**Background**
A restaurant chain with several hundred branches is short of waiting staff. It wants a self-driving robot that carries food from the kitchen pass to the tables and dirty dishes back. Its branches have tiled floors, narrow aisles, ceiling labels for finding position, and 48 V chargers with a three-pin GX16 plug. It buys 2,000 robots a year under a framework contract.

**Goals**
- Carry 40 kg: 10 kg on each of four levels.
- Each level takes a 450 x 350 mm serving tray with dishes 140 mm high. Branches can change to fewer levels on site, for dishes 240 mm high.
- Staff load from behind; guests take food from the front.
- Travel at 1 m/s, and stop within 0.8 m from top speed, laden, on wet tile.
- Run 15 h on a charge at an average draw of 40 W.
- Show guests where their food is, and speak.
- Carry the chain's mascot, a red devil, recognisable across the room.

**Constraints**
- Turn on the spot in a 750 mm aisle; footprint within 600 x 600 mm.
- No taller than 1,400 mm, or 1,550 mm with the mascot.
- No more than 60 kg empty, so that two people can lift it.
- Ramps to 5 degrees and door sills to 8 mm.
- Indoors, IP20, wiped down daily; spilt drinks must stay out of the electronics.
- An emergency stop to ISO 13850 that doesn't depend on software.
- Notice a touch at the front, and see feet, table edges and steps down.
- Factory cost of 2,400 euros.
- The maker has turning, milling, sheet-metal, welding and coating shops and its own board assembly. Its suppliers cover plastic and rubber moulding, casting, forging, extrusion, thermoforming, sintering, spinning and printed parts.

The designer's answer:

**What the floor asks for**

I allow 52 kg for the robot. Laden it is 92 kg, or 902 N. A 5 degree ramp then pulls with 902 x sin 5° = 79 N, and wet tile gives a grip of perhaps 0.3, so the driven wheels need at least 79 / 0.3 = 263 N on them. Turning in a 750 mm aisle calls for two driven wheels near the middle of the base, with casters before and behind.

Six wheels on a rigid frame fail at the first sill, because the casters lift the driven wheels. Sprung driven wheels are the usual cure, but the payload nearly doubles the weight. Springs set for 272 N give 0.3 x 272 = 82 N of wet grip, which leaves 3 N for starting on the ramp. Springs set for 458 N leave only 510 - 458 = 52 N on all four casters when the robot is empty.

So I let weight do the work. Each side has a rocking arm with the driven wheel 65 mm before its pivot and a rear caster behind. With the caster trailing, its contact lies 128 mm behind the pivot, and the tyre takes 128/193 = 66% of the arm's load, whatever that load is. I estimate 272 N on both tyres empty and 458 N laden. The arm rocks 5 degrees each way, which lets the wheel stand 10 mm above or below the line of its casters. A light damper only calms it.

**Drive**

A geared motor would have to lie inboard of the wheel, where only 28 mm is free between the arm and the battery box's flange. A direct-drive hub motor fits inside the 165 x 40 mm tyre and has no gears to whine beside guests. Two at 5 N·m rated give 2 x 5 / 0.0825 = 121 N against the ramp's 79 N. At 139 rpm they reach 1.2 m/s. I buy the motor as a bare stator and magnet ring and build the hub around it, which is where the cost aim bites.

The hub shell and cover are die-cast A380, with the magnet bore and bearing seats turned afterwards. Two 6003 bearings straddle the middle of the tyre. The C45 shaft is fixed. If the robot is tipped onto one side, a wheel can see about 0.66 x 902 = 600 N, 39 mm from the arm's face: 23 N·m on a 17 mm shaft with 14 mm flats and a 9 mm bore, or about 62 MPa. The arm is laser-cut from 25 mm steel and milled only at its seats and holes. A cap with four M6 screws clamps the shaft.

**Frame and trays**

A single column behind the trays would block loading from the kitchen side and leave every tray cantilevered. Two uprights, one each side, leave front and rear open. With 426 mm trays between them they measure 502 mm outside, which the footprint allows.

The uprights can't come down beside the axle, because the base is open there for the wheels. They stand ahead of the wheels and lean back 8.5 degrees, which brings the head back over the axle. Each core is a 25 x 56 mm aluminium extrusion, light and hollow for the cables. I estimate that a sideways push of 129 N at the head starts to tip the laden robot. Half of that, 1.04 m above the upper foot screws, gives 67 N·m and about 16 MPa there.

The chassis is a 6 mm laser-cut plate and a 5 mm deck on six turned posts. A cast chassis would need a large tool; plates need none, take tapped holes anywhere, and keep the weight low. The core, its covers and its slotted corner bracket each serve both sides.

Four trays at 195 mm pitch leave 180 mm between them, and 161 mm under the head. A fifth set of holes, blanked off, gives three levels with 277 mm over the lower two. Each tray is ribbed ABS, 3 mm thick, on a frame of welded 10 mm square steel tube. Die-cast supports plug into the uprights with pegs and two M5 screws.

**Skins**

Thermoformed shells would be cheap to tool, but the base cover needs six screw bosses, ribs and a seat for a lid. At 2,000 a year I injection-mould the shells in ABS, flame-retardant around the battery's circuits. Walls are 2.5 to 3.5 mm, with 1.2 degrees of draft on the skirt and 1.8 on the head. Holes that lie across the mould's draw are drilled in jigs. The mascot becomes two red horns glued to the head, which branches can leave off.

**Seeing, touching, stopping**

A lidar looks through a slot across the front, lined by a hood that keeps fingers and spills out. Two stereo cameras behind one window look across each other and 10 degrees up. They see both table edges and the floor, so I save separate step sensors. A third camera reads the ceiling labels from the top of the head.

The front end of the skirt is the bumper. It slides 8 mm against two springs and opens two microswitches. It can't stop a robot at full speed: 0.5 x 92 x 1.2² = 66 J over 8 mm would mean 8 kN. It serves slow approaches: the switches open after 1.5 mm, and in the 6.5 mm left 105 N of wet braking stops 92 kg only from about 0.12 m/s. The speed allowed near people must be worked out before release.

The stop button has two direct-opening contacts, each with its own loop up its own upright. One cuts the motor supply at once. The other blocks the drivers 1.5 s later, so that they can brake first. Each works without software.

**Supply and cables**

The pack is a bought 48 V, 14 Ah unit in a steel box under the plate. Its 52 cells, 18.5 mm thick and 65 mm long, lie 13 in a row, two rows wide and two high. That takes 241 x 130 x 37 mm of its 250 x 150 x 51 mm. Four 3.5 Ah cells side by side give the 14 Ah; 3 Ah cells would give 12 Ah and only 48 x 12 / 40 = 14.4 h. Cables pass a grommet in each foot and a soft bush at each end of the core. Motor leads pass through the hollow shafts and have a slack loop for the rocking arms.

**Building and servicing it**

The arms, with their motors, go onto the bottom plate first, then the tail skids, posts, feet, battery, boards, uprights and deck. The base cover is lowered over the bare uprights. Head, lid, skirts and trays follow. A gasketed lid with four screws opens the way to the fuses, the power and control boards and the computer. The driver boards come out from the side once the rear skirt is off. The battery box comes down after four screws, on a lead long enough to unplug.

**Check against the brief**

- Payload, 10 kg a level: to be tested. I estimate 2 mm of sag at 100 N.
- Serving tray and dishes: met. The pad is 418 x 507 mm, and the least height is 161 mm. Tall dishes have 277 mm on the lower two of three levels; the top one keeps 161 mm.
- Loading from behind, taking from the front: met, with 430 mm open between the uprights.
- Speed: met, 1.2 m/s for the 1 m/s asked.
- Stopping: to be tested. With an estimated 105 N of wet braking, 92 x 1.2² / (2 x 105) = 0.63 m, which leaves 0.14 s to react.
- Running time: met by a new pack without wheel brakes, 48 x 14 / 40 = 16.8 h. Over 15 h that spares 48 x 14 / 15 - 40 = 4.8 W for holding the brakes open; if they draw more, the pack must grow. A pack that has lost 11% of its capacity falls short, so its ageing must be worked out.
- Chargers: the GX16 socket has their three pins. The buyer must confirm what each carries, as the plug has to ground the third to block driving.
- Screen and speech: fitted, with a 7 inch screen and two 2 W speakers; whether guests hear them in a full room is to be tested.
- Mascot: not shown. The buyer must say whether horns alone make a devil across the room; if not, the head needs a face. Seen from the label camera, the horn tips stand about 38 degrees above level, and its view begins at 30, so they hide a small patch on each side.
- Aisle: met, with a turning circle of about 675 mm in 750.
- Footprint: met, 531 x 524 mm within 600 x 600.
- Height: met, 1,256 mm of 1,400, or 1,389 mm of 1,550 with horns.
- Mass: met, 52 kg of 60, which leaves 8 kg for the wheel brakes.
- Ramp: met for pull, missed for parking. Laden and facing uphill, the front casters lift above an estimated 0.59 m/s², so the controller never gathers speed faster than 0.5 m/s².
- Sills: the arms' travel suffices; grip is to be tested. I estimate that an 8 mm sill asks for about 0.5 laden, and dry tile gives about 0.6. Wet tile gives 0.3, so starting against a wet sill is missed: the tyre needs a grippier tread, or the buyer must be asked whether wet sills may be taken rolling only.
- IP20, spills, daily wiping and ISO 13850: to be tested. The stop button has a yellow background: a ring of the shell round it, 60 mm across, is masked and painted.
- Touch and sight: to be tested. Steps down rest on the cameras alone, so the controller stops the robot whenever they lose sight of the floor ahead.
- Cost: not costed; a priced parts list must be held against the 2,400 euros before release. The self-built hubs, plate chassis, shared left and right pieces and missing step sensors serve it.

Three weak spots remain, and the first two hold up release. A body this tall and light tips if a guest leans on its head: backwards, I estimate that 28 N empty and 50 N laden already lift the front casters. Two turned acetal skids under the tail, behind the rear casters and to either side of the charging dock's path, catch it after about 4.4 degrees, before the arms reach the end of their 5. They stand 13 mm off the floor, as a sill takes 8 mm and the tail sinks about 11 mm at the foot of a 5 degree ramp. They touch only when the robot tips, so they needn't roll. What lean it then bears in each direction has to be tested, empty and laden. There is no parking brake, and shorted windings let it creep, so it mustn't be parked on a slope. Each driven wheel needs a spring-applied brake that closes when its driver is blocked or dead and holds at least 5 N·m, half as much again as the ramp's 79 x 0.0825 / 2 = 3.3 N·m; room for it has still to be found. And the base cover comes off only once the head is off the uprights. The model lacks the wheel brakes, and doesn't show the yellow paint round the stop button.

design.py (build123d, millimetres) builds the pieces and their assembly, and ends with product, the parts list, where each made piece names the folder of its shop programs. Its other words: bodies: what moves as one, the first standing still; joins: how the copies of a body hold; joints: a tree, each at 0 in the pose drawn; stops: copies that meet at the end of a range; loops: pins that close a linkage; followers: pushed along until they touch; rolls: how it runs on the floor; springs: their two ends; order: each copy with the way it comes from, and how far; show: about six seconds of the product at work; along: threaded on before the wire is fixed; carries: the load of its use; yearly: how many are made in a year; spec: the ratings, loads, sizes and flows of such a product; drives: what moves each axis; tools: tool points with their payload; harnesses: wires and cables with their ends, holds and runs, cut to length. Part 1 of 4:

FILE: design.py
"""Restaurant delivery robot: an arch frame with four trays on a base with two hub motors. +y is forward."""
import functools
import math

from build123d import *


# ---- Skin
WIDTH, DEPTH, HEIGHT = 531, 519, 1256
WALL, BASE_WALL, LINER_T, SEAM, LAP = 3, 3.5, 2, 0.8, 3
LEAN = 8.5  # the uprights lean back
TILT, COS_LEAN = math.tan(math.radians(LEAN)), math.cos(math.radians(LEAN))
MAST_X, MAST_Y = 233, 182  # where an upright's axis meets the floor
MAST_W, MAST_D, MAST_EDGE = 36, 82, 16
MAST_FROM, MAST_TO = 400, 1030  # heights of its two seams
SKIRT_Z, SADDLE_Z, SHOULDER = 25, 210, 24
REAR_EDGE_Z, FRONT_EDGE_Z = 155, 135
SKIRT_EDGE = [(-215, REAR_EDGE_Z), (-160, REAR_EDGE_Z), (-70, 166), (0, 196), (58, 224), (126, 224), (178, 190), (202, FRONT_EDGE_Z), (236, FRONT_EDGE_Z)]
SKIRT_DRAFT = math.tan(math.radians(1.2))
TAIL, NOSE, BROW = DEPTH / 2, 247, 237
BUMPER_LEAD = 18.5  # the bumper stands so far before the white cover that, pressed home, it still leads the trays and the camera window
BUMPER_NOSE = NOSE + BUMPER_LEAD
# Half of the base, from rear to front: the outline x, y, z at the skirt's edge; the crest's outer x, y, z; its inner x, y; the x, y where the saddle is flat.
BASE_ROWS = [
    (0, -TAIL, 155, 0, -251, 210, 0, -185, 0, -140), (60, -TAIL, 155, 60, -251, 210, 50, -185, 35, -140),
    (125, -257, 155, 123, -249, 210, 100, -184, 68, -139), (186, -245, 155, 182, -238, 210, 143, -180, 92, -134),
    (221, -206, 155, 214, -202, 213, 168, -162, 105, -120), (235, -140, 157, 229, -138, 223, 186, -124, 110, -95),
    (244, -70, 168, 239, -68, 237, 200, -64, 113, -52), (251, 0, 196, 248, -2, 258, 210, -2, 115, 0),
    (256, 45, 213, 252, 46, 288, 213.6, 46, 115, 48), (258, 72, 219, 253, 72, 328, 214.2, 72, 115, 82),
    (259, 94, 221, 252, 80, 375, 214.7, 80, 115, 101), (259, 109, 220, 250, 81.5, 430, 215.4, 81.5, 115, 113),
    (259, 122, 218, 248, 85, 470, 216, 85, 115, 123), (259, 135, 213, 248, 152, 470, 216, 152, 115, 132),
    (259, 149, 206, 250, 159, 430, 215.4, 159, 115, 141), (258, 164, 196, 252, 167.5, 375, 214.7, 167.5, 115, 151),
    (257, 180, 179, 253, 177, 315, 213.8, 177, 114, 161), (254, 199, 152, 251, 190, 262, 210, 188, 112, 169),
    (244, 218, 137, 238, 208, 229, 194, 197, 107, 175), (216, 237, 135, 209, 228, 212, 168, 202, 97, 178),
    (165, NOSE, 135, 162, BROW, 210, 130, 204, 80, 180), (110, NOSE, 135, 110, BROW, 210, 90, 204, 57, 180),
    (55, NOSE, 135, 55, BROW, 210, 46, 204, 30, 180), (0, NOSE, 135, 0, BROW, 210, 0, 204, 0, 180)]
CHIN_Z = 1112
# Half of the head, from the upright to the middle: inner x, z; outer x, z; how far the inner and the outer edge reach back; the belly's bulge.
HEAD_ROWS = [
    (215, 985, 251, 985, 41.5, 41.5, 0), (215, 1010, 251, 1010, 41.5, 41.5, 0), (215, 1035, 251, 1038, 41.5, 41.5, 0), (215, 1057, 251, 1075, 41.5, 42, 0),
    (215, 1076, 251, 1125, 42, 50, 0), (211, 1091, 251, 1176, 43, 72, 1), (203, 1103, 245, 1214, 45, 95, 5), (190, 1110, 218, 1237, 48, 116, 10),
    (168, CHIN_Z, 176, 1247, 51, 134, 14), (120, CHIN_Z, 120, 1253, 54, 150, 18), (60, CHIN_Z, 60, HEIGHT, 56, 160, 20), (0, CHIN_Z, 0, HEIGHT, 56, 162, 20)]
HEAD_DRAFT = math.tan(math.radians(1.8))
DISC_D, DISC_Y, DISC_Z, DISC_WALL, DISC_GAP = 170, 92, 122, 2.5, 0.8
DISC_SCREWS = [(108, 98), (108, 150)]  # y, z
LID_W, LID_L, LID_Y, LID_LEDGE, LID_SEAT = 190, 335, -12.5, 8, SADDLE_Z - WALL - 2  # the lid over the boards
PORT_W, PORT_FROM, PORT_TO, PORT_R = 100, 130, 194, 12
PANE = [(100, FRONT_EDGE_Z + 1), (92, 173, 14), (61, 173, 4), (53, 193, 4.5), (34, 174, 10)]  # half of the cameras' opening, with its ear: x, z and corner radius
PANE_T, PANE_LAP, PANE_PROUD = 2, 2.5, 9  # the window laps over its edge, and bulges so that the cameras look up past the cover's brow
FASCIA_W, FASCIA_FROM, FASCIA_SIDE, FASCIA_TO, FASCIA_T, LEDGE = 432, 1130, 1222, 1241, 2, 4.6
HORN_X, HORN_Y, HORN_Z = 167, -37, 1236
HORN = [(31, 0), (29.5, 30), (20, 62), (11, 105), (7.5, 146)]  # radius, height
STOP_Y, STOP_Z, STOP_D, STOP_TRAVEL = -149, 1201, 30, 4
X, Y, Z = Vector(1, 0, 0), Vector(0, 1, 0), Vector(0, 0, 1)
UP_MAST = Vector(0, -TILT, 1).normalized()
SIDES, HANDS = (-1, 1), ("left", "right")


def mast_y(z):
    """The y of the uprights' axes at height z."""
    return MAST_Y - TILT * z


def both(*points):
    """The points and their mirror images on the left."""
    return [(side * x, *rest) for side in SIDES for x, *rest in points]


def square(x, y, dx, dy):
    """Four points, dx by dy, round x, y."""
    return [(x + i * dx / 2, y + j * dy / 2) for i in SIDES for j in SIDES]


# ---- Trays
TRAY_W, TRAY_D, TRAY_R, TRAY_T, TRAY_RIB, TRAY_LIP, TRAY_RIM, PAD_T = 426, 515, 60, 3, 10, 4, 22, 2
TRAY_Y, TRAY_Z, TRAY_PITCH = TRAY_D / 2 - TAIL, 364, 195
NOTCH_W, NOTCH_D, NOTCH_R = 126, 40, 20  # in the front edge, for a hand to take a serving tray
LEVELS = [TRAY_Z + TRAY_PITCH * k for k in range(4)]
SPARE_LEVEL = TRAY_Z + TRAY_PITCH * 1.5  # the middle one of three trays
BOW_W, BOW_WALL, BOW_INSET, BOW_REACH, BOW_HOLE = TRAY_RIB, 1.2, 15, 226.5, 96  # two bows of square tube frame each tray's underside
BOW_R, BOW_Y, RIB_PITCH = TRAY_R - BOW_INSET, BOW_REACH + BOW_INSET - TAIL, 30
TRAY_SCREW_X, TRAY_SCREW_Y = TRAY_W / 2 - BOW_INSET, (BOW_Y - BOW_HOLE, BOW_Y + BOW_HOLE)
MOUNT_DROP, PEG_DROP = 28.5, 20  # a support's screws under its tray, and its peg under them

# ---- Frame
PLATE_Z, PLATE_T, DECK_Z, DECK_T = 84, 6, 180, 5
FLOOR = PLATE_Z + PLATE_T
POST_D, POST_THREAD, POSTS = 20, 14, both((188, -112), (113, -65), (100, 135))
SKID_D, SKID_Z, SKIDS = 20, 13, both((84, -228))  # they catch the robot if it tips backwards; at the foot of a 5 degree ramp the tail sinks 11
CORE_W, CORE_D, CORE_WALL, CORE_PAD, CORE_FROM, CORE_TO, CORE_HOLES = 25, 56, 4.5, 8, 150, 1162, 17
CORE_X = MAST_X - CORE_W / 2
FOOT_T, FOOT_SCREW_Z, FOOT_BOLTS = 4, (165, 207), [(198, 132), (198, 176)]
FOOT_PIN_D, FOOT_PIN_Z = 4, (159, 211)  # two pins set each upright's lean
FOOT_WAY, FOOT_WAY_D = (161, 124), 32  # y, z of the cables' way into the core
COVER_T, COVER_SCREW_Z = 2.5, (450, 690, 1005)
BAR_W, BAR_T, BAR_L, BAR_Y, BAR_Z = 50, 10, 420, 10, 1120
CORNER_T, CORNER_Z, CORNER_BOLTS = 3, 1150, [(198, BAR_Y - 13), (198, BAR_Y + 13)]
HEAD_SCREW_X, HEAD_SCREW_Y = (-165, 0, 165), {-1: -3, 1: 25}
HEAD_STEADIES = (1048, 1153)  # heights at which the shells bear on the cores when the head is pulled or the stop button struck
HEAD_TIES = both((102, -118, 1214), (182, -98, 1213))  # where the rear shell's screw wells meet the front shell's towers
TIE_BOSS, WELL_D, PLUG_L, PLUG_SLANT = 16, 9.4, 9, 35
COVER_BOSSES, LID_BOSSES = both((75, -192), (112, -105), (112, 95)), both((59, -165), (38, 141))
SKIRT_TOWERS = both((50, -228), (214, -122), (237, 104))
SPLIT_Y, BUMPER_TRAVEL, BUMPER_GUIDES = 133, 8, both((50, 226), (231, 156))
BUMPER_STOP = 252.3  # three noses of the plate take a knock before the switches do
SPRING_X, SPRING_Y, SPRING_D, SPRING_WIRE, SPRING_L = 76, 220, 11, 0.9, 40.45
SWITCH_X, SWITCH_Y, SWITCH_HOLES = 108, 240, [(-11, -5), (11, -5)]
BATTERY, BOX_T, BOX_H, BOX_BOLTS, FOAM_T = (150, 250, 51), 3, 58, square(0, 0, 188, 160), 3
BATTERY_PLUG_Y, BATTERY_DATA_X = -46, -22

# ---- Running gear
TYRE_D, TYRE_W, MOTOR_X = 165, 40, 193
AXLE_Z = TYRE_D / 2
HUB_D, HUB_BORE, HUB_FROM, HUB_TO, HUB_WALL, HUB_PCD = 133, 124, -18, 22, 3.5, 136
HUB_THREAD, MAGNET_W, SPIGOT_D, SPIGOT_H = 10, 26, HUB_BORE - 0.04, 2.5
BEARING_D, BEARING_BORE, BEARING_W, BEARINGS = 35, 17, 10, (-32, 7)  # 6003
BALL_D, BALL_PCD = 4.8, 26
BEARING_SEAT = BEARING_D - 0.02  # N7, as the outer ring turns
JOURNALS = (BEARING_BORE + 0.01, BEARING_BORE - 0.02)  # the inboard bearing is pressed on and locates; the outboard one slides, against a spring washer
SHAFT_FROM, SHAFT_TO, SHAFT_FLATS, SHAFT_BORE, SHAFT_WAIST, STATOR_SEAT, STATOR_FLAT = -62, 16.5, 14, 9, 22, 20, 9
STATOR_FROM, STATOR_TO, STATOR_PLAY, LEAD_SLOT = -6, BEARINGS[1] - 1, 0.04, (-14.5, 13, 8)  # the slot: middle, length, width
ARM_X, ARM_T, PIVOT_Y, PIVOT_Z, PIVOT_D, BUSH_D = 143.5, 25, -65, 40, 10, 12
# Each arm is a rocker with the drive wheel before its pivot and a rear caster behind it: the tyres carry half the weight at any load, and no spring holds the robot up.
CLAMP_BOLTS, CAP_T, CLAMP_GAP = (32, 12.5), 12, 0.8  # the screws take 5 N m
FORK_T, FORK_W, FORK_L, FORK_BOLTS, FORK_HOLE = 4, 35.7, 50, 16, 6.6
FORK_PIN_D, FORK_PINS = 4, 38  # two pins set each wheel's toe
CLIP_X = FORK_W / 2 + 0.25
DAMPER_Y, DAMPER_Z, DAMPER_L, DAMPER_STROKE, DAMPER_EYE = 45, 60, 100, 10, 12
DAMPER_X = ARM_X - ARM_T / 2 - DAMPER_EYE / 2
HANGER_T, HANGER_BOLTS = 4, [(23, -8), (23, 8)]
REAR_CASTER_Y, CASTER_D, CASTER_W, CASTER_TRAIL, CASTER_SWEEP = -173, 75, 44, 20, 62
CASTERS, CASTER_PLATE, CASTER_BOLTS, SEAT_BOLTS, TAIL_T = both((ARM_X, REAR_CASTER_Y), (156, 182)), (68, 44), (56, 32), 22, 10
ARCH_X, ARCH_W, ARCH_R, ARCH_EAR = 164, 58.5, 90, (98.5, 51.5)  # the wheel arch; its screws lie so far from the axle and from its inner face

# ---- Electrics
BOARD_T, BOARD_R, BOARD_HOLE, BOARD_EDGE, SPACER, TALL_SPACER = 1.6, 3, 3.2, 5, 8, 25  # the driver boards stand high, over the arms' tails
BOARD_Z = FLOOR + SPACER
BOARDS = {"Power board": (140, 80), "Driver board": (104, 70), "Control board": (80, 56), "Audio board": (50, 40), "Computer": (110, 80), "Interface board": (64, 38)}
BOARD_SPOTS = {"Power board": [(0, -105)], "Driver board": both((ARM_X, -172)), "Control board": [(0, 0)], "Audio board": [(-150, 119)], "Computer": [(0, 85)]}
INTERFACE_X = -115
LIDAR_Y, LIDAR_BOLTS, LIDAR_SLOT_Z, LIDAR_SLOT_Y = 203, 46, 102, 190
HOOD_Y, HOOD_T, HOOD_SCREWS = 192, 2.6, both((41, 184), (145, 184))  # the back of the hood that lines the lidar's slot
RESISTOR_Y, RESISTOR_EARS = -210, 70
CAMERA_X, CAMERA_Y, CAMERA_Z, CAMERA_T, CAMERA = 58, 235, 151, 3, (44, 16, 12)
CAMERA_YAW, CAMERA_PITCH = 30, 10  # the two look across each other, and see both the floor ahead and what the trays would hit
SPEAKERS, SPEAKER_EARS = both((64, 162)), 52
DOCK_Y, DOCK_H, DOCK_HOLE, DOCK_EARS, CONTACT_X, CONTACT_T = -180, 60, 20, 88, 16, 0.8
DOCK_W, DOCK_L, DOCK_DRAFT, CONTACT_SCREW = 64, 38, 1, 8
PANEL_Y, PANEL_EARS, PANEL_DEPTH, SOCKET_X = -225, 120, 20, 19
PANEL_SCREW_Z = 142  # under the white cover's edge: the panel comes out once the rear skirt is off
PANEL_Z, PORT_FACE = (PORT_FROM + PORT_TO) / 2, TAIL + PANEL_Y - 0.3
SCREEN, SCREEN_T, SCREEN_Z, SCREEN_BACK, SCREEN_BOLTS = (165, 100), 15, 1180, 24.6, (75, 40)
BRACKET_T, SCREEN_FEET = 2, both((45, 14))
EYE_Y, EYE_Z, EYE_D, EYE_BOLTS = -5.7, 1226, 30, 30  # the label camera
EYE_SHOULDER, EYE_HOLE, COLLAR_D, COLLAR_T = 19.4, 38, 41, 10
TIES = {"computer": (-52, -10, 90), "head": (-70, -10, 90), "left head": (-80, 105, 90), "audio": (-92, 35, 90), "speaker": (-18, 152, 0)}  # x, y and heading of the tie mounts
TIES |= {f"{hand} {name}": (side * x, y, turn) for side, hand in zip(SIDES, HANDS)
         for name, x, y, turn in (("motor", 93, -62, 90), ("encoder", 78, -55, 90), ("link", 79, -100, 90), ("bumper", 64, 100, 90), ("switch", 100, 190, 90), ("foot", 165, 166, 0))}


def across_mast(z):
    """The plane square to the uprights that meets their axes at height z."""
    return Plane((0, mast_y(z), z), x_dir=X, z_dir=UP_MAST)


HEAD_PARTING = Plane((0, MAST_Y, 0), x_dir=-X, z_dir=UP_MAST.cross(X))


def beyond(plane, reach=3000):
    """All that lies in front of a plane."""
    return Solid.make_box(reach, reach, reach, plane.shift_origin(plane.from_local_coords((-reach / 2, -reach / 2))))


def curve(poles, closed=False):
    """A smooth curve inside a polygon."""
    count = len(poles)
    return Edge.make_bspline(poles, range(count + 1) if closed else [0] * 3 + [*range(count - 2)] + [count - 3] * 3, 3, periodic=closed)


def eased(rings, steps):
    """Rings at close steps on smooth curves inside the given ones: a loft through few sections bulges."""
    rings = [[2 * a - b for a, b in zip(*rings[:2])], *rings, [2 * b - a for a, b in zip(*rings[-2:])]]
    out = []
    for k in range((len(rings) - 3) * steps + 1):
        span = min(k // steps, len(rings) - 4)
        t = k / steps - span
        share = ((1 - t) ** 3 / 6, (3 * t ** 3 - 6 * t * t + 4) / 6, (-3 * t ** 3 + 3 * t * t + 3 * t + 1) / 6, t ** 3 / 6)
        out.append([a * share[0] + b * share[1] + c * share[2] + d * share[3] for a, b, c, d in zip(*rings[span:span + 4])])
    return out


def heading(points, k):
    """The mean way of a polygon at its k-th corner; shorter than 1 where it turns."""
    legs = [(b - a).normalized() for a, b in zip(points[max(k - 1, 0):k + 1], points[max(k, 1):k + 2])]
    return (legs[0] + legs[-1]) / 2


@functools.cache
def saddle_body(wall=0):
    """The white top of the base, which rises into the two uprights; with wall, the room inside it."""
    lines = []
    for k, (x, y, z, cx, cy, cz, ix, iy, fx, fy) in enumerate(BASE_ROWS):
        edge, crest, inner, flat = Vector(x, y, z), Vector(cx, cy, cz), Vector(ix, iy, cz), Vector(fx, fy, SADDLE_Z)
        steep = min((cz - SADDLE_Z) / 80, 1)
        run = heading([Vector(*r[3:6]) for r in BASE_ROWS], k)
        inward = Vector(0, run.Z, -run.Y).normalized() * MAST_EDGE if steep else Vector()
        hem = edge + (edge - crest) * ((z - 110) / (cz - z))
        hem = Vector(hem.X, hem.Y + (y - hem.Y) * steep, 110)
        shoulder = crest + (edge - crest).normalized() * SHOULDER * (1 - steep) + (inward + X * (inward.Z * (cx - x) / (cz - z))) * steep
        root = inner + (flat - inner) * (0.6 - 0.565 * steep)
        root = Vector(root.X, root.Y + (fy - root.Y) * steep, SADDLE_Z)
        cheek = inner + (root - inner) * ((1 - steep) / 3) + (inward + X * (inward.Z * (ix - root.X) / max(cz - SADDLE_Z, 1))) * steep
        lines.append([hem, edge, shoulder, crest, crest + (inner - crest) / 3, inner + (crest - inner) / 3, inner, cheek, (cheek + root) / 2, root,
                      *(Vector(fx * f, fy * f, SADDLE_Z) for f in (1, 0.8, 0.65))])
    lines += [[Vector(-p.X, p.Y, p.Z) for p in line] for line in lines[-2:0:-1]]
    rings = [list(ring) for ring in zip(*lines)]
    if wall:
        def sunk(i, j):
            way = heading(lines[j], i)
            normal = way.cross(heading([rings[i][(j + n) % len(lines)] for n in (-1, 0, 1)], 1)).normalized()
            point = lines[j][i] + normal * (wall / math.sqrt(way.length))
            return point if i else point - way * ((point.Z - 110 + wall) / way.Z)
        rings = [[sunk(i, j) for j in range(len(lines))] for i in range(len(rings) - 3)] + [[p - Z * wall for p in ring] for ring in rings[-3:]]
    return Solid.make_loft([Wire([curve(ring, True)]) for ring in eased(rings, 3)[:-2]])


@functools.cache
def skirt_body(wall=0):
    """The grey tub of the base; with wall, the room inside it."""
    half = [Vector(x - SKIRT_DRAFT * (z - REAR_EDGE_Z) * (abs(y) < 200), y + BUMPER_LEAD * (y > LIDAR_SLOT_Y)) for x, y, z, *_ in BASE_ROWS]
    plan = half + [Vector(-p.X, p.Y) for p in half[-2:0:-1]]
    plan = plan[32:] + plan[:32]  # the loft closes in the gap between the skirt's halves
    inward = [Z.cross(heading([plan[(j + n) % len(plan)] for n in (-1, 0, 1)], 1)).normalized() for j in range(len(plan))]
    levels = [(SKIRT_Z + wall, 10 + wall / 2), (SKIRT_Z + 3 + wall, 2 + wall), (SKIRT_Z + 16, wall), (60, wall), (110, wall), (170, wall), (235 + wall, wall)]
    rings = [[p + n * (inset + SKIRT_DRAFT * (REAR_EDGE_Z - z)) + Z * z for p, n in zip(plan, inward)] for z, inset in levels]
    return Solid.make_loft([Wire([curve(ring, True)]) for ring in eased(rings, 3)])


@functools.cache
def above_skirt(lift=0):
    """All that lies over the line where the skirt meets the white cover."""
    with BuildPart() as room:
        with BuildSketch(Plane.YZ):
            with BuildLine():
                add(curve([(y, z + lift) for y, z in SKIRT_EDGE]))
                Polyline(*((y, z + lift) for y, z in (SKIRT_EDGE[-1], (400, FRONT_EDGE_Z), (400, 600), (-400, 600), (-400, REAR_EDGE_Z), SKIRT_EDGE[0])))
            make_face()
        extrude(amount=400, both=True)
    return room.part


@functools.cache
def head_body(side, wall=0):
    """The head in front of (1) or behind (-1) its parting plane, and a little past it; with wall, the room inside it."""
    rings = []
    for xi, zi, xo, zo, low, high, bulge in HEAD_ROWS:
        if side > 0:
            low, high, bulge = MAST_D / 2 / COS_LEAN, MAST_D / 2 / COS_LEAN, 0
        start, span = Vector(xi, 0, zi), Vector(xo - xi, 0, zo - zi)
        inside = lambda d: Vector(HEAD_DRAFT * d, d)
        outside = lambda d: Vector(span.length - HEAD_DRAFT * d - 0.04 * max(d - 60, 0), d)
        belly = (inside(low) + outside(high)) / 2 + Y * bulge
        shape = [inside(-LAP - 1 - wall), inside(low - MAST_EDGE), inside(low), inside(low) + (belly - inside(low)).normalized() * 12, belly,
                 outside(high) + (belly + Y * bulge - outside(high)).normalized() * (12 + bulge / 4), outside(high), outside(high - MAST_EDGE), outside(high / 3), outside(-LAP - 1 - wall)]
        ways = [heading(shape, k) for k in range(len(shape))]
        shape = [p + way.cross(Z) * (wall / way.length ** 1.5) for p, way in zip(shape, ways)]
        points = [start + span.normalized() * p.X + Y * (side * p.Y) for p in shape]
        rings.append([p + Y * mast_y(p.Z) for p in points])
    rings += [[Vector(-p.X, p.Y, p.Z) for p in ring] for ring in rings[-2::-1]]
    return Solid.make_loft([Wire([curve(ring), Edge.make_line(ring[-1], ring[0])]) for ring in eased(rings, 2)])


# ---- Features that many pieces share
def peg(at, way, length, d, tip=None, mode=Mode.ADD):
    """A round boss from a point along a way; tip is its far diameter, for draft."""
    plane = Plane(at, z_dir=way)
    add(Solid.make_cylinder(d / 2, length, plane) if tip is None else Solid.make_cone(d / 2, tip / 2, length, plane), mode=mode)


def bore(at, way, length, d, tip=None):
    peg(at, way, length, d, tip, Mode.SUBTRACT)


def blind_thread(at, way, d, pitch, depth):
    """A tapped hole with its drilled run-out."""
    bore(at, way, depth, d)
    bore(at, way, depth + 3 * pitch, d - pitch)


def turned(*outline, mode=Mode.ADD):
    """An outline of radius, height, revolved about z."""
    revolve(Face(Wire.make_polygon([(r, 0, z) for r, z in outline])), Axis.Z, mode=mode)


def ring(d, bore_d, z0, z1):
    with BuildPart() as part:
        turned((bore_d / 2, z0), (d / 2, z0), (d / 2, z1), (bore_d / 2, z1))
    return part.part


def block(xs, ys, zs, mode=Mode.ADD):
    add(Solid.make_box(xs[1] - xs[0], ys[1] - ys[0], zs[1] - zs[0], Plane((xs[0], ys[0], zs[0]))), mode=mode)


def rib(a, b, way, height, root, top):
    """A drafted rib that stands on the line from a to b."""
    a, b = Vector(a), Vector(b)
    length, draft = (b - a).length, (root - top) / 2
    plane = Plane(a, x_dir=b - a, z_dir=(b - a).cross(way)).offset(-root / 2)
    return Solid.make_wedge(length, height, root, draft, draft, length - draft, root - draft, plane)


def skirt_x(y, z, wall=0):
    """Where the skirt's right side lies."""
    return skirt_body(wall).find_intersection_points(Axis((WIDTH, y, z), -X))[0][0].X


# ---- Shells of the base
def port_outline(inset=0):
    """The rear opening, in x and z; it is widest at the skirt's edge, for draft."""
    half, low, high = PORT_W / 2 - inset, PORT_FROM + inset, PORT_TO - inset
    with BuildSketch() as outline:
        Polygon((half - 1, low), (half, REAR_EDGE_Z), (half - 1.5, high), (1.5 - half, high), (-half, REAR_EDGE_Z), (1 - half, low), align=None)
        fillet([v for v in outline.vertices() if abs(v.Y - REAR_EDGE_Z) > 1], PORT_R - inset)
    return outline.sketch


def pane_outline(inset=0, below=0):
    """The cameras' opening, in x and z."""
    (x, z), *top = PANE
    with BuildSketch() as pane:
        add(symmetric((x, z - below - inset), *top))
        if inset:
            offset(amount=-inset, kind=Kind.INTERSECTION)
    return pane.sketch


def lidar_slot(y, z):
    """All that lies before y and above z, with draft"""
    return Solid.extrude(Plane.YZ.offset(-400) * outline((y, z, 6), (399, z), (399, 200), (y - 5, 200)), X * 800)


@functools.cache
def cover_room():
    """What the base cover may fill: all above the skirt and under the uprights' seam, less its two notches."""
    with BuildPart() as room:
        add([above_skirt(1), lidar_slot(HOOD_Y, FRONT_EDGE_Z + 0.8)])
        block((-CORE_X, CORE_X), (-60, 190), (DECK_Z - 5, 300))
        add(beyond(across_mast(MAST_FROM)), mode=Mode.SUBTRACT)
        extrude(Plane.XZ.offset(230) * port_outline(), 35, dir=-Y, mode=Mode.SUBTRACT)
        extrude(Plane.XZ.offset(-225) * pane_outline(below=2), 35, dir=Y, mode=Mode.SUBTRACT)
    return room.part


def mount_holes(level):
    """y, z and diameter of the holes in the inner wall that a tray support plugs into."""
    plane = across_mast(level - MOUNT_DROP)
    return [(*tuple(plane.from_local_coords((0, v, s)))[1:], d) for v, s, d in ((-CORE_HOLES, 0, 12), (CORE_HOLES, 0, 12), (0, -PEG_DROP, 8))]


def lid_outline(grow):
    with BuildSketch() as outline:
        with Locations((0, LID_Y)):
            RectangleRounded(LID_W + 2 * grow, LID_L + 2 * grow, 30 + grow)
    return outline.sketch


def lid_well(grow, z0, z1, taper=-1.5):
    with BuildPart() as well:
        extrude(Plane.XY.offset(z0) * lid_outline(grow), z1 - z0, taper=taper)
    return well.part


def deck_bosses(points):
    """Bosses under the saddle that stand on the deck and take a screw from below."""
    foot = DECK_Z + DECK_T
    for x, y in points:
        peg((x, y, foot), Z, SADDLE_Z - BASE_WALL / 2 - foot, 7.8, 8.6)
        bore((x, y, foot), Z, 21.5, 3.5, 3.1)


def make_base_lid():
    under, foot = SADDLE_Z - WALL, DECK_Z + DECK_T
    with BuildPart() as lid:
        add(lid_well(-0.2, under, SADDLE_Z, 1))
        add([rib((x, -157, under), (x, 132, under), -Z, 18, 1.8, 1.2) for x, in both((26,), (78,))])
        add([rib((-80, y, under), (80, y, under), -Z, 17, 1.8, 1.2) for y in range(-155, 131, 95)])
        for x, y in LID_BOSSES:  # sleeves that stand on the deck, for sunk screws from above
            peg((x, y, foot), Z, under - foot, 8.4, 9)
            bore((x, y, foot), Z, under - foot, 5, 4.5)
            bore((x, y, under), Z, WALL, 4.5)
            bore((x, y, SADDLE_Z), -Z, 2.25, 9, 4.5)
    return lid.part


def gasket_outline():
    with BuildSketch() as flat:
        add(lid_outline(-0.5))
        add(lid_outline(0.5 - LID_LEDGE), mode=Mode.SUBTRACT)
    return flat.sketch


def make_lid_gasket():
    """Keeps spills off the boards; the lid squeezes it by a third."""
    with BuildPart() as gasket:
        extrude(gasket_outline(), FOAM_T)
    return gasket.part


def make_base_cover(drilled=True):
    root = SADDLE_Z - BASE_WALL / 2
    with BuildPart() as cover:
        add(saddle_body())
        add(cover_room(), mode=Mode.INTERSECT)
        add(saddle_body(BASE_WALL), mode=Mode.SUBTRACT)
        # ribs and screw bosses under the saddle
        add([rib((-x, y, root), (x, y, root), -Z, 10, 1.8, 1.4) for x, y in COVER_BOSSES if x > 0])
        add([rib((x, -215, root), (x, 200, root), -Z, 9, 1.8, 1.4) for x in (-45, 45)])
        deck_bosses(COVER_BOSSES)
        add(lid_well(3, LID_SEAT - WALL, root))
        add(lid_well(0.2, LID_SEAT, SADDLE_Z + 1), mode=Mode.SUBTRACT)
        add(lid_well(0.3 - LID_LEDGE, LID_SEAT - 10, LID_SEAT + 1, 1.5), mode=Mode.SUBTRACT)
        for side in SIDES if drilled else ():
            for y, z, d in mount_holes(TRAY_Z):
                bore((side * CORE_X, y, z), X * -side, 12, d)
    return cover.part


@functools.cache
def skirt_room(front):
    """What the front or the rear half of the skirt may fill."""
    with BuildPart() as room:
        block((-390, 390), (SPLIT_Y + BUMPER_TRAVEL + 0.5, 390) if front else (-390, SPLIT_Y), (-100, 300))
        add(above_skirt(), mode=Mode.SUBTRACT)
        if front:
            add(lidar_slot(LIDAR_SLOT_Y, LIDAR_SLOT_Z), mode=Mode.SUBTRACT)
        else:
            extrude(Plane.XZ.offset(230) * port_outline(), 35, dir=-Y, mode=Mode.SUBTRACT)
    return room.part


def floor_opening():
    """Where wheels, casters and battery pass through the skirt's floor"""
    with BuildSketch(Plane.XY.offset(SKIRT_Z - 1)) as opening:
        RectangleRounded(396, 412, 40)
        Rectangle(444, 180)
        with Locations(*CASTERS[::2]):
            Circle(CASTER_SWEEP + 1)
        with Locations(*((x, y + BUMPER_TRAVEL / 2) for x, y in CASTERS[1::2])):
            Circle(CASTER_SWEEP + BUMPER_TRAVEL / 2)
        fillet(opening.vertices(), 5)
    return opening.sketch


def tower(x, y, top, d, wall):
    """A screw tower on the skirt's floor; wall thins it to its hollow."""
    height = top - wall * 1.3 - SKIRT_Z + (2 if wall else -1)
    return Solid.make_cone(d / 2 - wall, d / 2 - wall + 0.02 * height, height, Plane((x, y, top - wall * 1.3), z_dir=-Z))


def towers(front, wall=0):
    if front:
        return [tower(x, y + BUMPER_TRAVEL / 2, PLATE_Z - 0.36, 17.5 + BUMPER_TRAVEL, wall) for x, y in BUMPER_GUIDES]
    return [tower(x, y, PLATE_Z, 16, wall) for x, y in SKIRT_TOWERS]


def skirt_half(front):
    with BuildPart() as half:
        add(skirt_body())
        add(skirt_room(front), mode=Mode.INTERSECT)
        add(skirt_body(BASE_WALL), mode=Mode.SUBTRACT)
        extrude(floor_opening(), BASE_WALL + 2, mode=Mode.SUBTRACT)
        add(towers(front))
        add(towers(front, 2.8), mode=Mode.SUBTRACT)
    return half.part


def make_rear_skirt(drilled=True):
    with BuildPart() as skirt:
        add(skirt_half(False))
        for x, y in SKIRT_TOWERS:
            bore((x, y, PLATE_Z), -Z, 5, 4.8)
        for x, y in SKIDS:
            bore((x, y, SKIRT_Z - 1), Z, BASE_WALL + 2, SKID_D + 4, SKID_D + 4.2)
        for side in SIDES if drilled else ():
            for y, z in DISC_SCREWS:
                bore((side * WIDTH / 2, y, z), X * -side, 15, 6.6)
    return skirt.part


def make_bumper():
    with BuildPart() as bumper:
        add(skirt_half(True))
        with BuildSketch(Plane.XY.offset(PLATE_Z)):
            with Locations(*((x, y + BUMPER_TRAVEL / 2) for x, y in BUMPER_GUIDES)):
                SlotOverall(6 + BUMPER_TRAVEL + 0.04, 6.9, rotation=90)
        extrude(amount=-6, mode=Mode.SUBTRACT)
        with BuildPart():  # cheeks that seat the springs
            add([rib((x, BUMPER_NOSE - 10, SKIRT_Z), (x, BUMPER_NOSE + 2, SKIRT_Z), Z, FLOOR + 6 - SKIRT_Z, 2.7, 1.3) for x, in both((SPRING_X - 7,), (SPRING_X + 7,))])
            add(skirt_body(BASE_WALL / 3), mode=Mode.INTERSECT)
    return bumper.part


def disc_body(wall=0):
    """The side disc before it is trimmed to the skirt; with wall, its hollow."""
    with BuildPart() as body:
        peg((WIDTH / 2 - wall, DISC_Y, DISC_Z), -X, 30, DISC_D - 2 * wall - 1, DISC_D - 2 * wall + 1)
        fillet(body.edges().sort_by(Axis.X)[-1], 4 - wall)
    return body.part


@functools.cache
def make_right_disc():
    with BuildPart() as disc:
        add(disc_body())
        add(disc_body(DISC_WALL), mode=Mode.SUBTRACT)
        add(skirt_body(-DISC_GAP), mode=Mode.SUBTRACT)
        for y, z in DISC_SCREWS:  # bosses that pass through the skirt
            x = skirt_x(y, z)
            peg((x + 0.08, y, z), X, WIDTH / 2 - 1 - x, 8, 8.4)
            peg((x - BASE_WALL + 0.2, y, z), X, BASE_WALL, 6.2, 6.4)
            bore((x - BASE_WALL + 0.2, y, z), X, WIDTH / 2 - x + 0.6, 2.4, 2.2)
    return disc.part


def mirrored(part):
    with BuildPart() as other:
        add(part.mirror(Plane.YZ))
    return other.part


def make_left_disc():
    return mirrored(make_right_disc())


FRONT_WALL = Plane((0, NOSE, FRONT_EDGE_Z), x_dir=-X, z_dir=(0, SADDLE_Z - FRONT_EDGE_Z, NOSE - BROW))


def pane_bulge(wall=0):
    """The bulge of the window, which runs out into the pane at its top; with wall, its hollow."""
    top = PANE_PROUD - wall
    with BuildPart() as body:
        extrude(Plane.YZ * outline((2 + wall, -wall), (2.3 + wall, top, 3 - wall), (13, top, 20 - wall), (45, -wall)), 100, both=True)
        extrude(Plane.XZ * symmetric((91 - wall, -wall), (82 - wall, top)), 100, both=True, mode=Mode.INTERSECT)
    return body.part


def make_camera_window():
    """One pane before both cameras, bonded on from outside; two pegs place it in the opening."""
    with BuildPart() as window:
        with BuildSketch():
            with Locations((0, 0.5 - FRONT_EDGE_Z)):
                add(pane_outline(-PANE_LAP))
        extrude(amount=PANE_PROUD + 1, taper=1.5)
        add(pane_bulge() + beyond(Plane((0, 0, PANE_T), z_dir=-Z)), mode=Mode.INTERSECT)
        add(pane_bulge(PANE_T), mode=Mode.SUBTRACT)
        for at in both((97, 6, 0)):
            peg(at, -Z, 3, 3, 2.8)
    return window.part


@functools.cache
def hood_room():
    """What the hood may fill: its roof follows the white cover's edge, and its floor the pressed bumper."""
    middle = (LIDAR_SLOT_Z + FRONT_EDGE_Z) / 2
    with BuildPart() as room:
        for way, lead in ((1, -1), (-1, BUMPER_LEAD - BUMPER_TRAVEL - 2)):
            plan = symmetric((254.5, 120), (252.5, 196 + lead, 30), (236, 228 + lead, 50), (165, NOSE + lead, 200))
            extrude(Plane.XY.offset(middle) * plan, 100, dir=Z * way)
    return room.part


def lidar_notch():
    """Where the lidar stands through the hood's floor and back."""
    with BuildPart() as notch:
        extrude(Plane.XY.offset(FLOOR) * symmetric((32, HOOD_Y - 2), (31, LIDAR_Y + 31, 8)), 21, dir=Z)
        block((-27.5, 27.5), (HOOD_Y - 2, HOOD_Y + HOOD_T), (FLOOR, FRONT_EDGE_Z - 2.6))
    return notch.part


def make_lidar_hood(drilled=True):
    """Floor, back and roof of the lidar's slot: it shuts fingers and spills out of the base"""
    low, high = LIDAR_SLOT_Z + 1.4, FRONT_EDGE_Z + 0.3
    with BuildPart() as hood:
        block((-WIDTH, WIDTH), (HOOD_Y, HOOD_Y + HOOD_T), (low, high))
        add([rib((-WIDTH, HOOD_Y + HOOD_T, z), (WIDTH, HOOD_Y + HOOD_T, z), Y, 62, HOOD_T, 1.4) for z in (low + HOOD_T / 2, high - HOOD_T / 2)])
        add(hood_room(), mode=Mode.INTERSECT)
        add(lidar_notch(), mode=Mode.SUBTRACT)
        for x, y in HOOD_SCREWS:  # legs with feet
            block((x - 6, x + 6), (HOOD_Y, HOOD_Y + HOOD_T), (FLOOR, low))
            add(rib((x - 6, HOOD_Y, FLOOR + HOOD_T / 2), (x + 6, HOOD_Y, FLOOR + HOOD_T / 2), -Y, 14, HOOD_T, 2.34))
            if drilled:
                bore((x, y, FLOOR), Z, WALL, 4.5)
    return hood.part


def arch_body(wall=0, past=0):
    """A drum round the tyre, z outward; with wall, the room inside it."""
    d, length = 2 * (ARCH_R + LINER_T - wall), ARCH_W - wall + past
    with BuildPart() as body:
        peg((0, 0, wall), Z, length, d, d + length / 25)
        fillet(body.edges().sort_by(Axis.Z)[0], 4 - wall)
    return body.part


def arch_room():
    """All that lies over the bottom plate, with draft, and clear of the hub."""
    with BuildPart() as room:
        add(beyond(Plane((0, 0, ARCH_W), x_dir=X, z_dir=(0, 1, 0.01))))
        bore((0, 0, -50), Z, 50 + LINER_T + 1, 56, 58)
    return room.part


def make_wheel_arch(drilled=True):
    """Catches what the tyre throws up, and lets it run back to the floor; y is up"""
    x, z = ARCH_EAR
    with BuildPart() as arch:
        add(arch_body())
        add([rib((side * (ARCH_R + 1), 1.2, ARCH_W), (side * (x + 5), 1.2, ARCH_W), -Z, 14, 2.8, 2.54) for side in SIDES])
        add(arch_body(LINER_T, 1), mode=Mode.SUBTRACT)
        add(arch_room(), mode=Mode.INTERSECT)
        for side in SIDES if drilled else ():
            bore((side * x, 0, z), Y, WALL, 4.5)
    return arch.part


def make_rear_panel():
    """The recess that holds the switch and the charging socket"""
    size = (PORT_W - 6, PORT_TO - PORT_FROM - 6)
    with BuildPart() as panel:
        with BuildSketch():
            RectangleRounded(PANEL_EARS + 16, size[1] + 2, 8)
            with Locations(*both((PANEL_EARS / 2, PANEL_SCREW_Z - PANEL_Z))):
                Circle(2.25, mode=Mode.SUBTRACT)
            with Locations((-SOCKET_X, 0)):  # rocker switch cut-out
                Rectangle(19.2, 12.9, mode=Mode.SUBTRACT)
            with Locations((SOCKET_X, 0)):  # GX16 socket
                Circle(8.1, mode=Mode.SUBTRACT)
        extrude(amount=COVER_T)
        with BuildSketch(Plane.XY.offset(COVER_T)):
            RectangleRounded(*size, 9)
        extrude(amount=PANEL_DEPTH - COVER_T, taper=1)
        with BuildSketch(Plane.XY.offset(PANEL_DEPTH)):
            RectangleRounded(size[0] - 4, size[1] - 4, 7)
        extrude(amount=COVER_T - PANEL_DEPTH, taper=0.6, mode=Mode.SUBTRACT)
    return panel.part


def make_port_cover():
    """A soft lid that follows the rear wall and plugs into the recess."""
    with BuildPart() as cover:
        with BuildSketch(Plane.XY.offset(PANEL_DEPTH - 5)):
            RectangleRounded(PORT_W - 9.5, PORT_TO - PORT_FROM - 9.5, 7.2)  # 0.6 tight
        extrude(amount=25, taper=-0.6)
        with BuildSketch(Plane.XY.offset(PANEL_DEPTH - 5)):
            RectangleRounded(PORT_W - 14, PORT_TO - PORT_FROM - 14, 5)
        extrude(amount=26, taper=0.6, mode=Mode.SUBTRACT)
        add(behind_port(PORT_FACE - 1), mode=Mode.INTERSECT)
        with BuildPart():
            with BuildSketch():
                with Locations((0, -PANEL_Z)):
                    add(port_outline(0.5))
                with Locations((0, PORT_TO - PANEL_Z)):  # a notch for a fingernail
                    SlotOverall(22, 6, mode=Mode.SUBTRACT)
            extrude(amount=40)
            add(behind_port(PORT_FACE), mode=Mode.INTERSECT)
            add(behind_port(PORT_FACE - WALL), mode=Mode.SUBTRACT)
    return cover.part


def behind_port(face):
    """All that lies inside the port cover's face, which leans in above the skirt's edge."""
    knee = REAR_EDGE_Z - PANEL_Z + 2
    with BuildPart() as room:
        with BuildSketch(Plane.YZ):
            Polygon((-100, -60), (100, -60), (100, face - 0.16 * (100 - knee)), (knee, face), (-100, face - 1.5), align=None)
        extrude(amount=150, both=True)
    return room.part


# ---- Uprights: x outward, y forward, z up the axis from the floor
def along_mast(z):
    return z / COS_LEAN


def upright_body(side, wall=0, past=0):
    """The outer (1) or inner (-1) half of an upright; with wall, the room inside it."""
    w, d = MAST_W / 2 - wall, MAST_D / 2 - wall
    poles = [(-wall, d + wall / 40), (6, d - 0.15), (w, d - 0.45), (w, MAST_D / 2 - MAST_EDGE), (w, 24 if wall else 10)]
    with BuildPart() as body:
        with BuildSketch(Plane.XY.offset(along_mast(MAST_FROM) + SEAM - past)):
            with BuildLine():
                rear, front = (curve([(side * x, v * y) for x, y in poles]) for v in SIDES)
                add([rear, front])
                Line(rear @ 0, front @ 0)
                Line(rear @ 1, front @ 1)
            make_face()
        extrude(amount=along_mast(MAST_TO - MAST_FROM) - 2 * SEAM + 2 * past, dir=Z)
    return body.part


COVER_SCREWS = [(v * CORE_HOLES, along_mast(z)) for z in COVER_SCREW_Z for v in SIDES]
MOUNTS = [along_mast(level - MOUNT_DROP) for level in (*LEVELS, SPARE_LEVEL)]


def make_outer_cover():
    inside = MAST_W / 2 - COVER_T
    with BuildPart() as cover:
        add(upright_body(1))
        add(upright_body(1, COVER_T, 1), mode=Mode.SUBTRACT)
        # ribs that lie on the core, and bosses that pass through it
        add([rib((inside + 1, -22, s), (inside + 1, 22, s), -X, inside + 0.9 - CORE_W / 2, 1.5, 1.3) for s in range(425, 1030, 100)])
        for v, s in COVER_SCREWS:
            foot = (CORE_PAD - CORE_W / 2, v, s)
            peg(foot, X, inside - foot[0] + 1, 6.6, 7.2)
            bore(foot, X, inside - foot[0] - 1, 2.9, 2.5)
    return cover.part


def make_inner_cover():
    with BuildPart() as cover:
        add(upright_body(-1))
        add(upright_body(-1, COVER_T, 1), mode=Mode.SUBTRACT)
        for v, s in COVER_SCREWS:  # sunk screw seats
            peg((-CORE_W / 2, v, s), -X, 4.5, 12, 12.4)
            bore((-CORE_W / 2, v, s), -X, 8, 4.5)
            bore((-CORE_W / 2 - COVER_T, v, s), -X, 4, 8)
        for s in MOUNTS[1:]:
            for v, drop, d in ((-CORE_HOLES, 0, 12), (CORE_HOLES, 0, 12), (0, PEG_DROP, 8)):
                bore((-CORE_W / 2, v, s - drop), -X, 8, d)
    return cover.part


def make_blanking_cover():
    """Shuts the tray position that is not in use"""
    with BuildPart() as cover:
        with BuildSketch():
            with Locations((0, -9)):
                RectangleRounded(50, 36, 7)
        extrude(amount=-1.5)
        for v in SIDES:
            peg((v * CORE_HOLES, 0, 0), Z, COVER_T + 0.2, 11.9)
            peg((v * CORE_HOLES, 0, COVER_T + 0.2), Z, 2, 12.8, 11.2)  # barb
            bore((v * CORE_HOLES, 0, 0), Z, 5, 9, 9.2)
    return cover.part


def core_section():
    w, d = CORE_W / 2, CORE_D / 2 - CORE_WALL
    with BuildSketch() as section:
        RectangleRounded(CORE_W, CORE_D, 4)
        with BuildSketch(mode=Mode.SUBTRACT) as duct:
            Polygon((w - CORE_WALL, -d), (w - CORE_WALL, d), (CORE_PAD - w, d), (CORE_PAD - w, 11), (5 - w, 8), (5 - w, -8), (CORE_PAD - w, -11), (CORE_PAD - w, -d), align=None)
            fillet(duct.vertices(), 1.5)
    return section.sketch


def core_holes():
    """Side (-1 inner, 1 outer), y, z, diameter and whether it is tapped, for each hole in a core."""
    pairs = [(along_mast(z), 6) for z in FOOT_SCREW_Z] + [(s, 5) for s in (*MOUNTS, along_mast(CORNER_Z))]
    return ([(-1, v * CORE_HOLES, s, d, True) for s, d in pairs for v in SIDES] + [(-1, 0, s - PEG_DROP, 4.5, False) for s in MOUNTS]
            + [(-1, 0, along_mast(z), FOOT_PIN_D, False) for z in FOOT_PIN_Z] + [(side, v, s, d, False) for v, s in COVER_SCREWS for side, d in ((-1, 4.5), (1, 8.5))])


def make_upright_core():
    with BuildPart() as core:
        extrude(Plane.XY.offset(along_mast(CORE_FROM)) * core_section(), along_mast(CORE_TO - CORE_FROM))
        for side, v, s, d, _ in core_holes():
            bore((side * CORE_W / 2, v, s), X * -side, CORE_W / 2, d)
    return core.part


DUCT, BUSH_DEPTH = ((CORE_PAD - CORE_WALL) / 2, CORE_W - CORE_PAD - CORE_WALL, CORE_D - 2 * CORE_WALL), 5  # the core's hollow: its middle in x, width and depth


def make_core_bush():
    """Plugs into a core's sawn end and keeps the cables off its edges"""
    x, w, d = DUCT
    with BuildPart() as bush:
        with BuildSketch():
            RectangleRounded(CORE_W - 1, CORE_D - 1, 4)
        extrude(amount=LINER_T)
        with BuildSketch(), Locations((x, 0)):
            RectangleRounded(w + 0.4, d + 0.4, 2.5)  # 0.4 tight
        extrude(amount=-BUSH_DEPTH, taper=1)
        with BuildSketch(Plane.XY.offset(LINER_T)), Locations((x, 0)):
            RectangleRounded(w - 2, d - 2, 1.5)
        extrude(amount=-BUSH_DEPTH - LINER_T, taper=1, mode=Mode.SUBTRACT)
        fillet(bush.faces().sort_by(Axis.Z)[-1].edges(), 1.2)
    return bush.part


# ---- Trays
def tray_outline(inset=0):
    w, d, notch = TRAY_W / 2 - inset, TRAY_D / 2 - inset, NOTCH_W / 2 + 0.6 * inset
    return symmetric((w, -d, TRAY_R - inset), (w, d, TRAY_R - inset), (notch + 5, d, NOTCH_R - inset), (notch - 16, d - NOTCH_D, NOTCH_R + inset))


def make_tray():
    with BuildPart() as tray:
        with BuildSketch(Plane.XY.offset(-TRAY_T)):
            add(tray_outline())
        extrude(amount=TRAY_T + TRAY_RIM, taper=1)
        with BuildSketch(Plane.XY.offset(TRAY_RIM)):
            add(tray_outline(3))
        extrude(amount=-TRAY_RIM, taper=1, mode=Mode.SUBTRACT)
        with BuildSketch(Plane.YZ) as ends:  # the rim is low at the front and the rear
            start = TRAY_D / 2 - TRAY_R
            Polygon((start - 5, TRAY_RIM + 2), (start + 30, TRAY_LIP), (TRAY_D, TRAY_LIP), (TRAY_D, TRAY_RIM + 2), align=None)
            fillet(ends.vertices().sort_by(Axis.X)[1], 30)
            mirror(about=Plane.YZ)
        extrude(amount=TRAY_W, both=True, mode=Mode.SUBTRACT)
        # ribs that fill the frame
        middle, w, d = BOW_Y - TRAY_Y, TRAY_SCREW_X - BOW_W / 2 - 1, BOW_REACH - BOW_W / 2 - 1
        add([rib((-w, y, -TRAY_T), (w, y, -TRAY_T), -Z, TRAY_RIB, 1.8, 1.5) for y in (middle + RIB_PITCH * k for k in range(-6, 7))])
        add([rib((x, middle - d, -TRAY_T), (x, middle + d, -TRAY_T), -Z, TRAY_RIB - 0.5, 1.8, 1.5) for x in (RIB_PITCH * k for k in range(-5, 6))])
        for x, y in both(*((TRAY_SCREW_X, y - TRAY_Y) for y in TRAY_SCREW_Y)):
            bore((x, y, 0), -Z, TRAY_T, 4.5)
            bore((x, y, 0), -Z, 2.25, 9, 4.5)
    return tray.part


def make_tray_bow():
    """Half of the frame under a tray; the halves are butt-welded, and the seams ground flush"""
    x = TRAY_SCREW_X
    with BuildPart() as bow:
        with BuildLine() as path:
            FilletPolyline((x, 0), (x, BOW_REACH), (-x, BOW_REACH), (-x, 0), radius=BOW_R)
        with BuildSketch(Plane.XZ), Locations((x, 0)):
            RectangleRounded(BOW_W, BOW_W, BOW_WALL)
            Rectangle(BOW_W - 2 * BOW_WALL, BOW_W - 2 * BOW_WALL, mode=Mode.SUBTRACT)
        sweep(path=path.wire())
        for point in both((x, BOW_HOLE, -BOW_W / 2)):
            bore(point, Z, BOW_W, 5)
    return bow.part


def pad_outline():
    return tray_outline(4)


def make_tray_pad():
    with BuildPart() as pad:
        extrude(pad_outline(), PAD_T)
    return pad.part


SHELF_Z = MOUNT_DROP - TRAY_T - BOW_W
SUPPORT_BACK = TRAY_W / 2 - 1.5 - CORE_X
SHELF_HOLES = sorted(y - mast_y(level - MOUNT_DROP) for y in TRAY_SCREW_Y for level in (*LEVELS, SPARE_LEVEL))


@functools.cache
def make_right_support(tapped=True):
    """An arm under the tray's frame, with a pair of holes for each level, as the uprights lean"""
    rear, front, web = SHELF_HOLES[0] - 10, SHELF_HOLES[-1] + 10, SUPPORT_BACK - 3
    with BuildPart() as support:
        with BuildSketch(Plane.YZ.offset(web)) as side:
            Polygon((rear, 4), (-28, -28), (24, -28), (front, 4), (front, SHELF_Z), (rear, SHELF_Z), align=None)
            fillet([v for v in side.vertices() if v.Y < 5], 6)
        extrude(amount=3)
        add(rib((web, rear + 1, SHELF_Z - 2.2), (web, front - 1, SHELF_Z - 2.2), -X, 24, 3.4, 2.4))
        add([rib((web, y - 4.5, SHELF_Z - 3.3), (web, y + 4.5, SHELF_Z - 3.3), -X, 16, 6.6, 6.3) for y in SHELF_HOLES])
        for y, z, d in mount_holes(MOUNT_DROP):
            root = Vector(SUPPORT_BACK, y - MAST_Y, z)
            peg(root, X, -SUPPORT_BACK, d - 0.8, d - 1.4)
            if d > 8:
                bore(root - X * 3, X, 3 - SUPPORT_BACK, 5.4, 6.4)
            else:
                peg(root, X, 3.5 - SUPPORT_BACK, 4.8, 4)
        for y in SHELF_HOLES if tapped else ():
            bore((TRAY_SCREW_X - CORE_X, y, SHELF_Z), -Z, 7, 4)
    return support.part


def make_left_support(tapped=True):
    return mirrored(make_right_support(tapped))


# ---- Head
FACE = Plane(across_mast(SCREEN_Z).from_local_coords((0, MAST_D / 2, 0)), x_dir=-X, z_dir=HEAD_PARTING.z_dir)


def fascia_outline(grow=0):
    """On the face, about the middle of the screen."""
    low, side, top = ((z - FACE.origin.Z) / COS_LEAN for z in (FASCIA_FROM, FASCIA_SIDE, FASCIA_TO))
    half = FASCIA_W / 2
    with BuildSketch() as outline:
        with BuildLine():
            Polyline((-half, side), (-half, low), (half, low), (half, side))
            ThreePointArc((half, side), (0, top), (-half, side))
        make_face()
        fillet(outline.vertices().group_by(Axis.Y)[-1], 48)
        fillet(outline.vertices().group_by(Axis.Y)[0], 36)
        if grow:
            offset(amount=grow)
    return outline.sketch

@functools.cache
def head_room(side, past=-SEAM / 4):
    """What the front (1) or rear (-1) shell may fill, so far past the parting plane."""
    with BuildPart() as room:
        add(beyond(across_mast(MAST_TO), 1000))
        add(beyond(HEAD_PARTING.offset(-side * past), 4000), mode=Mode.INTERSECT if side > 0 else Mode.SUBTRACT)
        bore((0, EYE_Y, EYE_Z + 10), Z, 150, EYE_HOLE)
    return room.part


def head_rebate(side):
    """The half of the wall that a shell gives up along the seam, where the front one laps under the rear one"""
    if side > 0:
        return beyond(HEAD_PARTING.offset(SEAM / 4 - 4000), 4000) - head_body(-1, WALL / 2 + 0.1)
    return head_body(-1, WALL / 2 - 0.1) & beyond(HEAD_PARTING.offset(-LAP - SEAM / 2), 4000)


def head_half(side, drilled):
    y = HEAD_SCREW_Y[side]
    with BuildPart() as half:
        add(head_body(side))
        add(head_room(side, LAP) if side > 0 else head_room(side), mode=Mode.INTERSECT)
        add(head_body(side, WALL), mode=Mode.SUBTRACT)
        add(head_rebate(side), mode=Mode.SUBTRACT)
        with BuildPart():  # ribs that lie under the crossbar and against the cores
            root = mast_y(BAR_Z) + side * 76
            top = BAR_Z + 0.75 / 70 * (abs(root - BAR_Y) - BAR_W / 2)
            add([rib((x + dx, root, CHIN_Z - 1), (x + dx, root, top), Y * -side, 70, 2.8, 1.3) for x in HEAD_SCREW_X for dx in (-3.3, 3.3)])
            for z in HEAD_STEADIES:
                y0 = mast_y(z) + side * (CORE_D / 2 / COS_LEAN + 70.3)
                add([rib((x - 20, y0, z), (x + 20, y0, z), Y * -side, 70, 3, 1.5) for x, in both((MAST_X,))])
            add(head_body(side, WALL / 3), mode=Mode.INTERSECT)
        for x in HEAD_SCREW_X if drilled else ():
            at = chin_point(x, y)
            bore(at - Z, Z, 6, 4.5)
            bore(at - Z, Z, 3.25, 11, 4.5)
    return half.part


def chin_point(x, y):
    """Where the head of a screw lies in the head's underside."""
    return Vector(x, y, CHIN_Z + 0.2 + HEAD_DRAFT * abs(y - mast_y(CHIN_Z)))


def tie_towers(wall=0):
    """Towers that reach back from behind the fascia; wall thins them to their hollows"""
    cones = [Solid.make_cone(7 - wall, 13 - wall, 180, Plane((x, y + TIE_BOSS + wall * 1.25, z), z_dir=Y)) for x, y, z in HEAD_TIES]
    return [cone - beyond(FACE.offset(1 if wall else -WALL)) for cone in cones]


def screw_wells(wall=0):
    """The hollows of the wells in the back of the head, or with wall their outsides"""
    return [Solid.make_cone(WELL_D / 2 + wall, WELL_D / 2 + wall + 0.4, 40, Plane((x, y - WALL + wall * 1.5, z), z_dir=-Y)) for x, y, z in HEAD_TIES]


def plug_body(wall=0):
    """A round plug, 0.5 tight, whose face slants as the back of the head does; with wall, its hollow."""
    with BuildPart() as body:
        peg((0, 0, -PLUG_L), Z, 2 * PLUG_L, WELL_D + 0.9 - 2 * wall, WELL_D + 0.5 - 2 * wall)
        add(beyond(Plane.XY.rotated((0, PLUG_SLANT, 0)).offset(-wall), 100), mode=Mode.SUBTRACT)
    return body.part


def make_well_plug():
    """Shuts a screw well flush"""
    with BuildPart() as plug:
        add(plug_body())
        chamfer(plug.edges().sort_by(Axis.Z)[0], 0.5)
        add(plug_body(1.5), mode=Mode.SUBTRACT)
    return plug.part


def make_front_shell(drilled=True):
    with BuildPart() as shell:
        add(head_half(1, drilled))
        extrude(FACE.offset(-1.5) * fascia_outline(2.5), (LEDGE - 1.5) / COS_LEAN, dir=-Y)
        extrude(FACE.offset(-FASCIA_T) * fascia_outline(0.5), 3, dir=Y, mode=Mode.SUBTRACT)
        with BuildSketch(FACE.offset(-3.5)) as window:
            RectangleRounded(SCREEN[0] + 2, SCREEN[1] + 2.4, 3)
        extrude(window.sketch, 3, dir=Y, both=True, mode=Mode.SUBTRACT)
        add(tie_towers())
        add(tie_towers(2.4), mode=Mode.SUBTRACT)
        for at in HEAD_TIES:
            peg(at, Y, TIE_BOSS, 8.4, 9)
            bore(at, Y, TIE_BOSS + 0.5, 3.5, 3.2)
    return shell.part


def stop_boss(wall=0):
    return Solid.make_cone(STOP_D / 2 - wall, STOP_D / 2 - wall + 2, 50, Plane((0, STOP_Y + wall, STOP_Z), z_dir=Y))


def make_rear_shell(drilled=True):
    with BuildPart() as shell:
        add(head_half(-1, drilled))
        add(stop_boss() - head_body(-1, WALL / 3))
        add(stop_boss(WALL), mode=Mode.SUBTRACT)
        bore((0, STOP_Y, STOP_Z), Y, WALL, 16.2)  # 16 mm panel hole
        with BuildPart():  # the head opens from behind, and the fascia stays on
            add(screw_wells(LINER_T))
            add(head_body(-1, WALL / 3), mode=Mode.INTERSECT)
        add(screw_wells(), mode=Mode.SUBTRACT)
        for at in HEAD_TIES:
            bore(at, -Y, WALL, 4.8)
    return shell.part


def fascia_flat():
    with BuildSketch() as flat:
        add(fascia_outline())
        RectangleRounded(SCREEN[0] - 9, SCREEN[1] - 12, 1.5, mode=Mode.SUBTRACT)
    return flat.sketch


def make_fascia():
    with BuildPart() as fascia:
        extrude(fascia_flat(), FASCIA_T)
    return fascia.part


def screen_gasket_outline():
    with BuildSketch() as flat:
        RectangleRounded(*SCREEN, 2)
        RectangleRounded(SCREEN[0] - 9, SCREEN[1] - 12, 1.5, mode=Mode.SUBTRACT)
    return flat.sketch


def make_screen_gasket():
    """Squeezed by a third between screen and fascia, it takes up the scatter of the bracket's bends"""
    with BuildPart() as gasket:
        extrude(screen_gasket_outline(), FOAM_T)
    return gasket.part


def collar_outline():
    with BuildSketch() as flat:
        Circle(COLLAR_D / 2)
        Circle(EYE_D / 2, mode=Mode.SUBTRACT)
    return flat.sketch


def make_camera_collar():
    """Seals the label camera in the shells, which stand well clear of it"""
    with BuildPart() as collar:
        extrude(collar_outline(), COLLAR_T)
    return collar.part


def horn_body(wall=0):
    flank = [(r - wall, z - wall * (z == 0)) for r, z in HORN]
    (foot, low), (tip, high) = flank[0], flank[-1]
    with BuildPart() as body:
        with BuildSketch(Plane((HORN_X, HORN_Y, HORN_Z), x_dir=X, z_dir=-Y)):
            with BuildLine():
                add(curve(flank))
                RadiusArc((0, high + tip * 0.9), (tip, high), tip)
                Polyline((0, high + tip * 0.9), (0, low), (foot, low))
            make_face()
        revolve(axis=Axis((HORN_X, HORN_Y, 0), Z))
    return body.part


@functools.cache
def make_right_horn():
    with BuildPart() as horn:
        add(horn_body())
        add(horn_body(2), mode=Mode.SUBTRACT)
        add(head_body(-1), mode=Mode.SUBTRACT)
    return horn.part


def make_left_horn():
    return mirrored(make_right_horn())


# ---- Sheet metal
# A sheet is its thickness, its flat, its bends (from, to, degrees; the flange lies to the right; inner radius one thickness) and its drilled holes (x, y, diameter, tapped).
K_FACTOR = 0.38


def allowance(t, angle=90):
    return math.radians(abs(angle)) * t * (1 + K_FACTOR)


def deduction(t, angle=90):
    """By how much the flat is shorter than the two outside lengths."""
    return 4 * t * math.tan(math.radians(abs(angle)) / 2) - allowance(t, angle)


def flat_base(t, bends):
    """A point on the face that stays flat."""
    if not bends:
        return Vector()
    a, b, angle = Vector(bends[-1][0]), Vector(bends[-1][1]), bends[-1][2]
    return (a + b) / 2 - (b - a).normalized().cross(Z) * (allowance(t, angle) / 2 + 1)
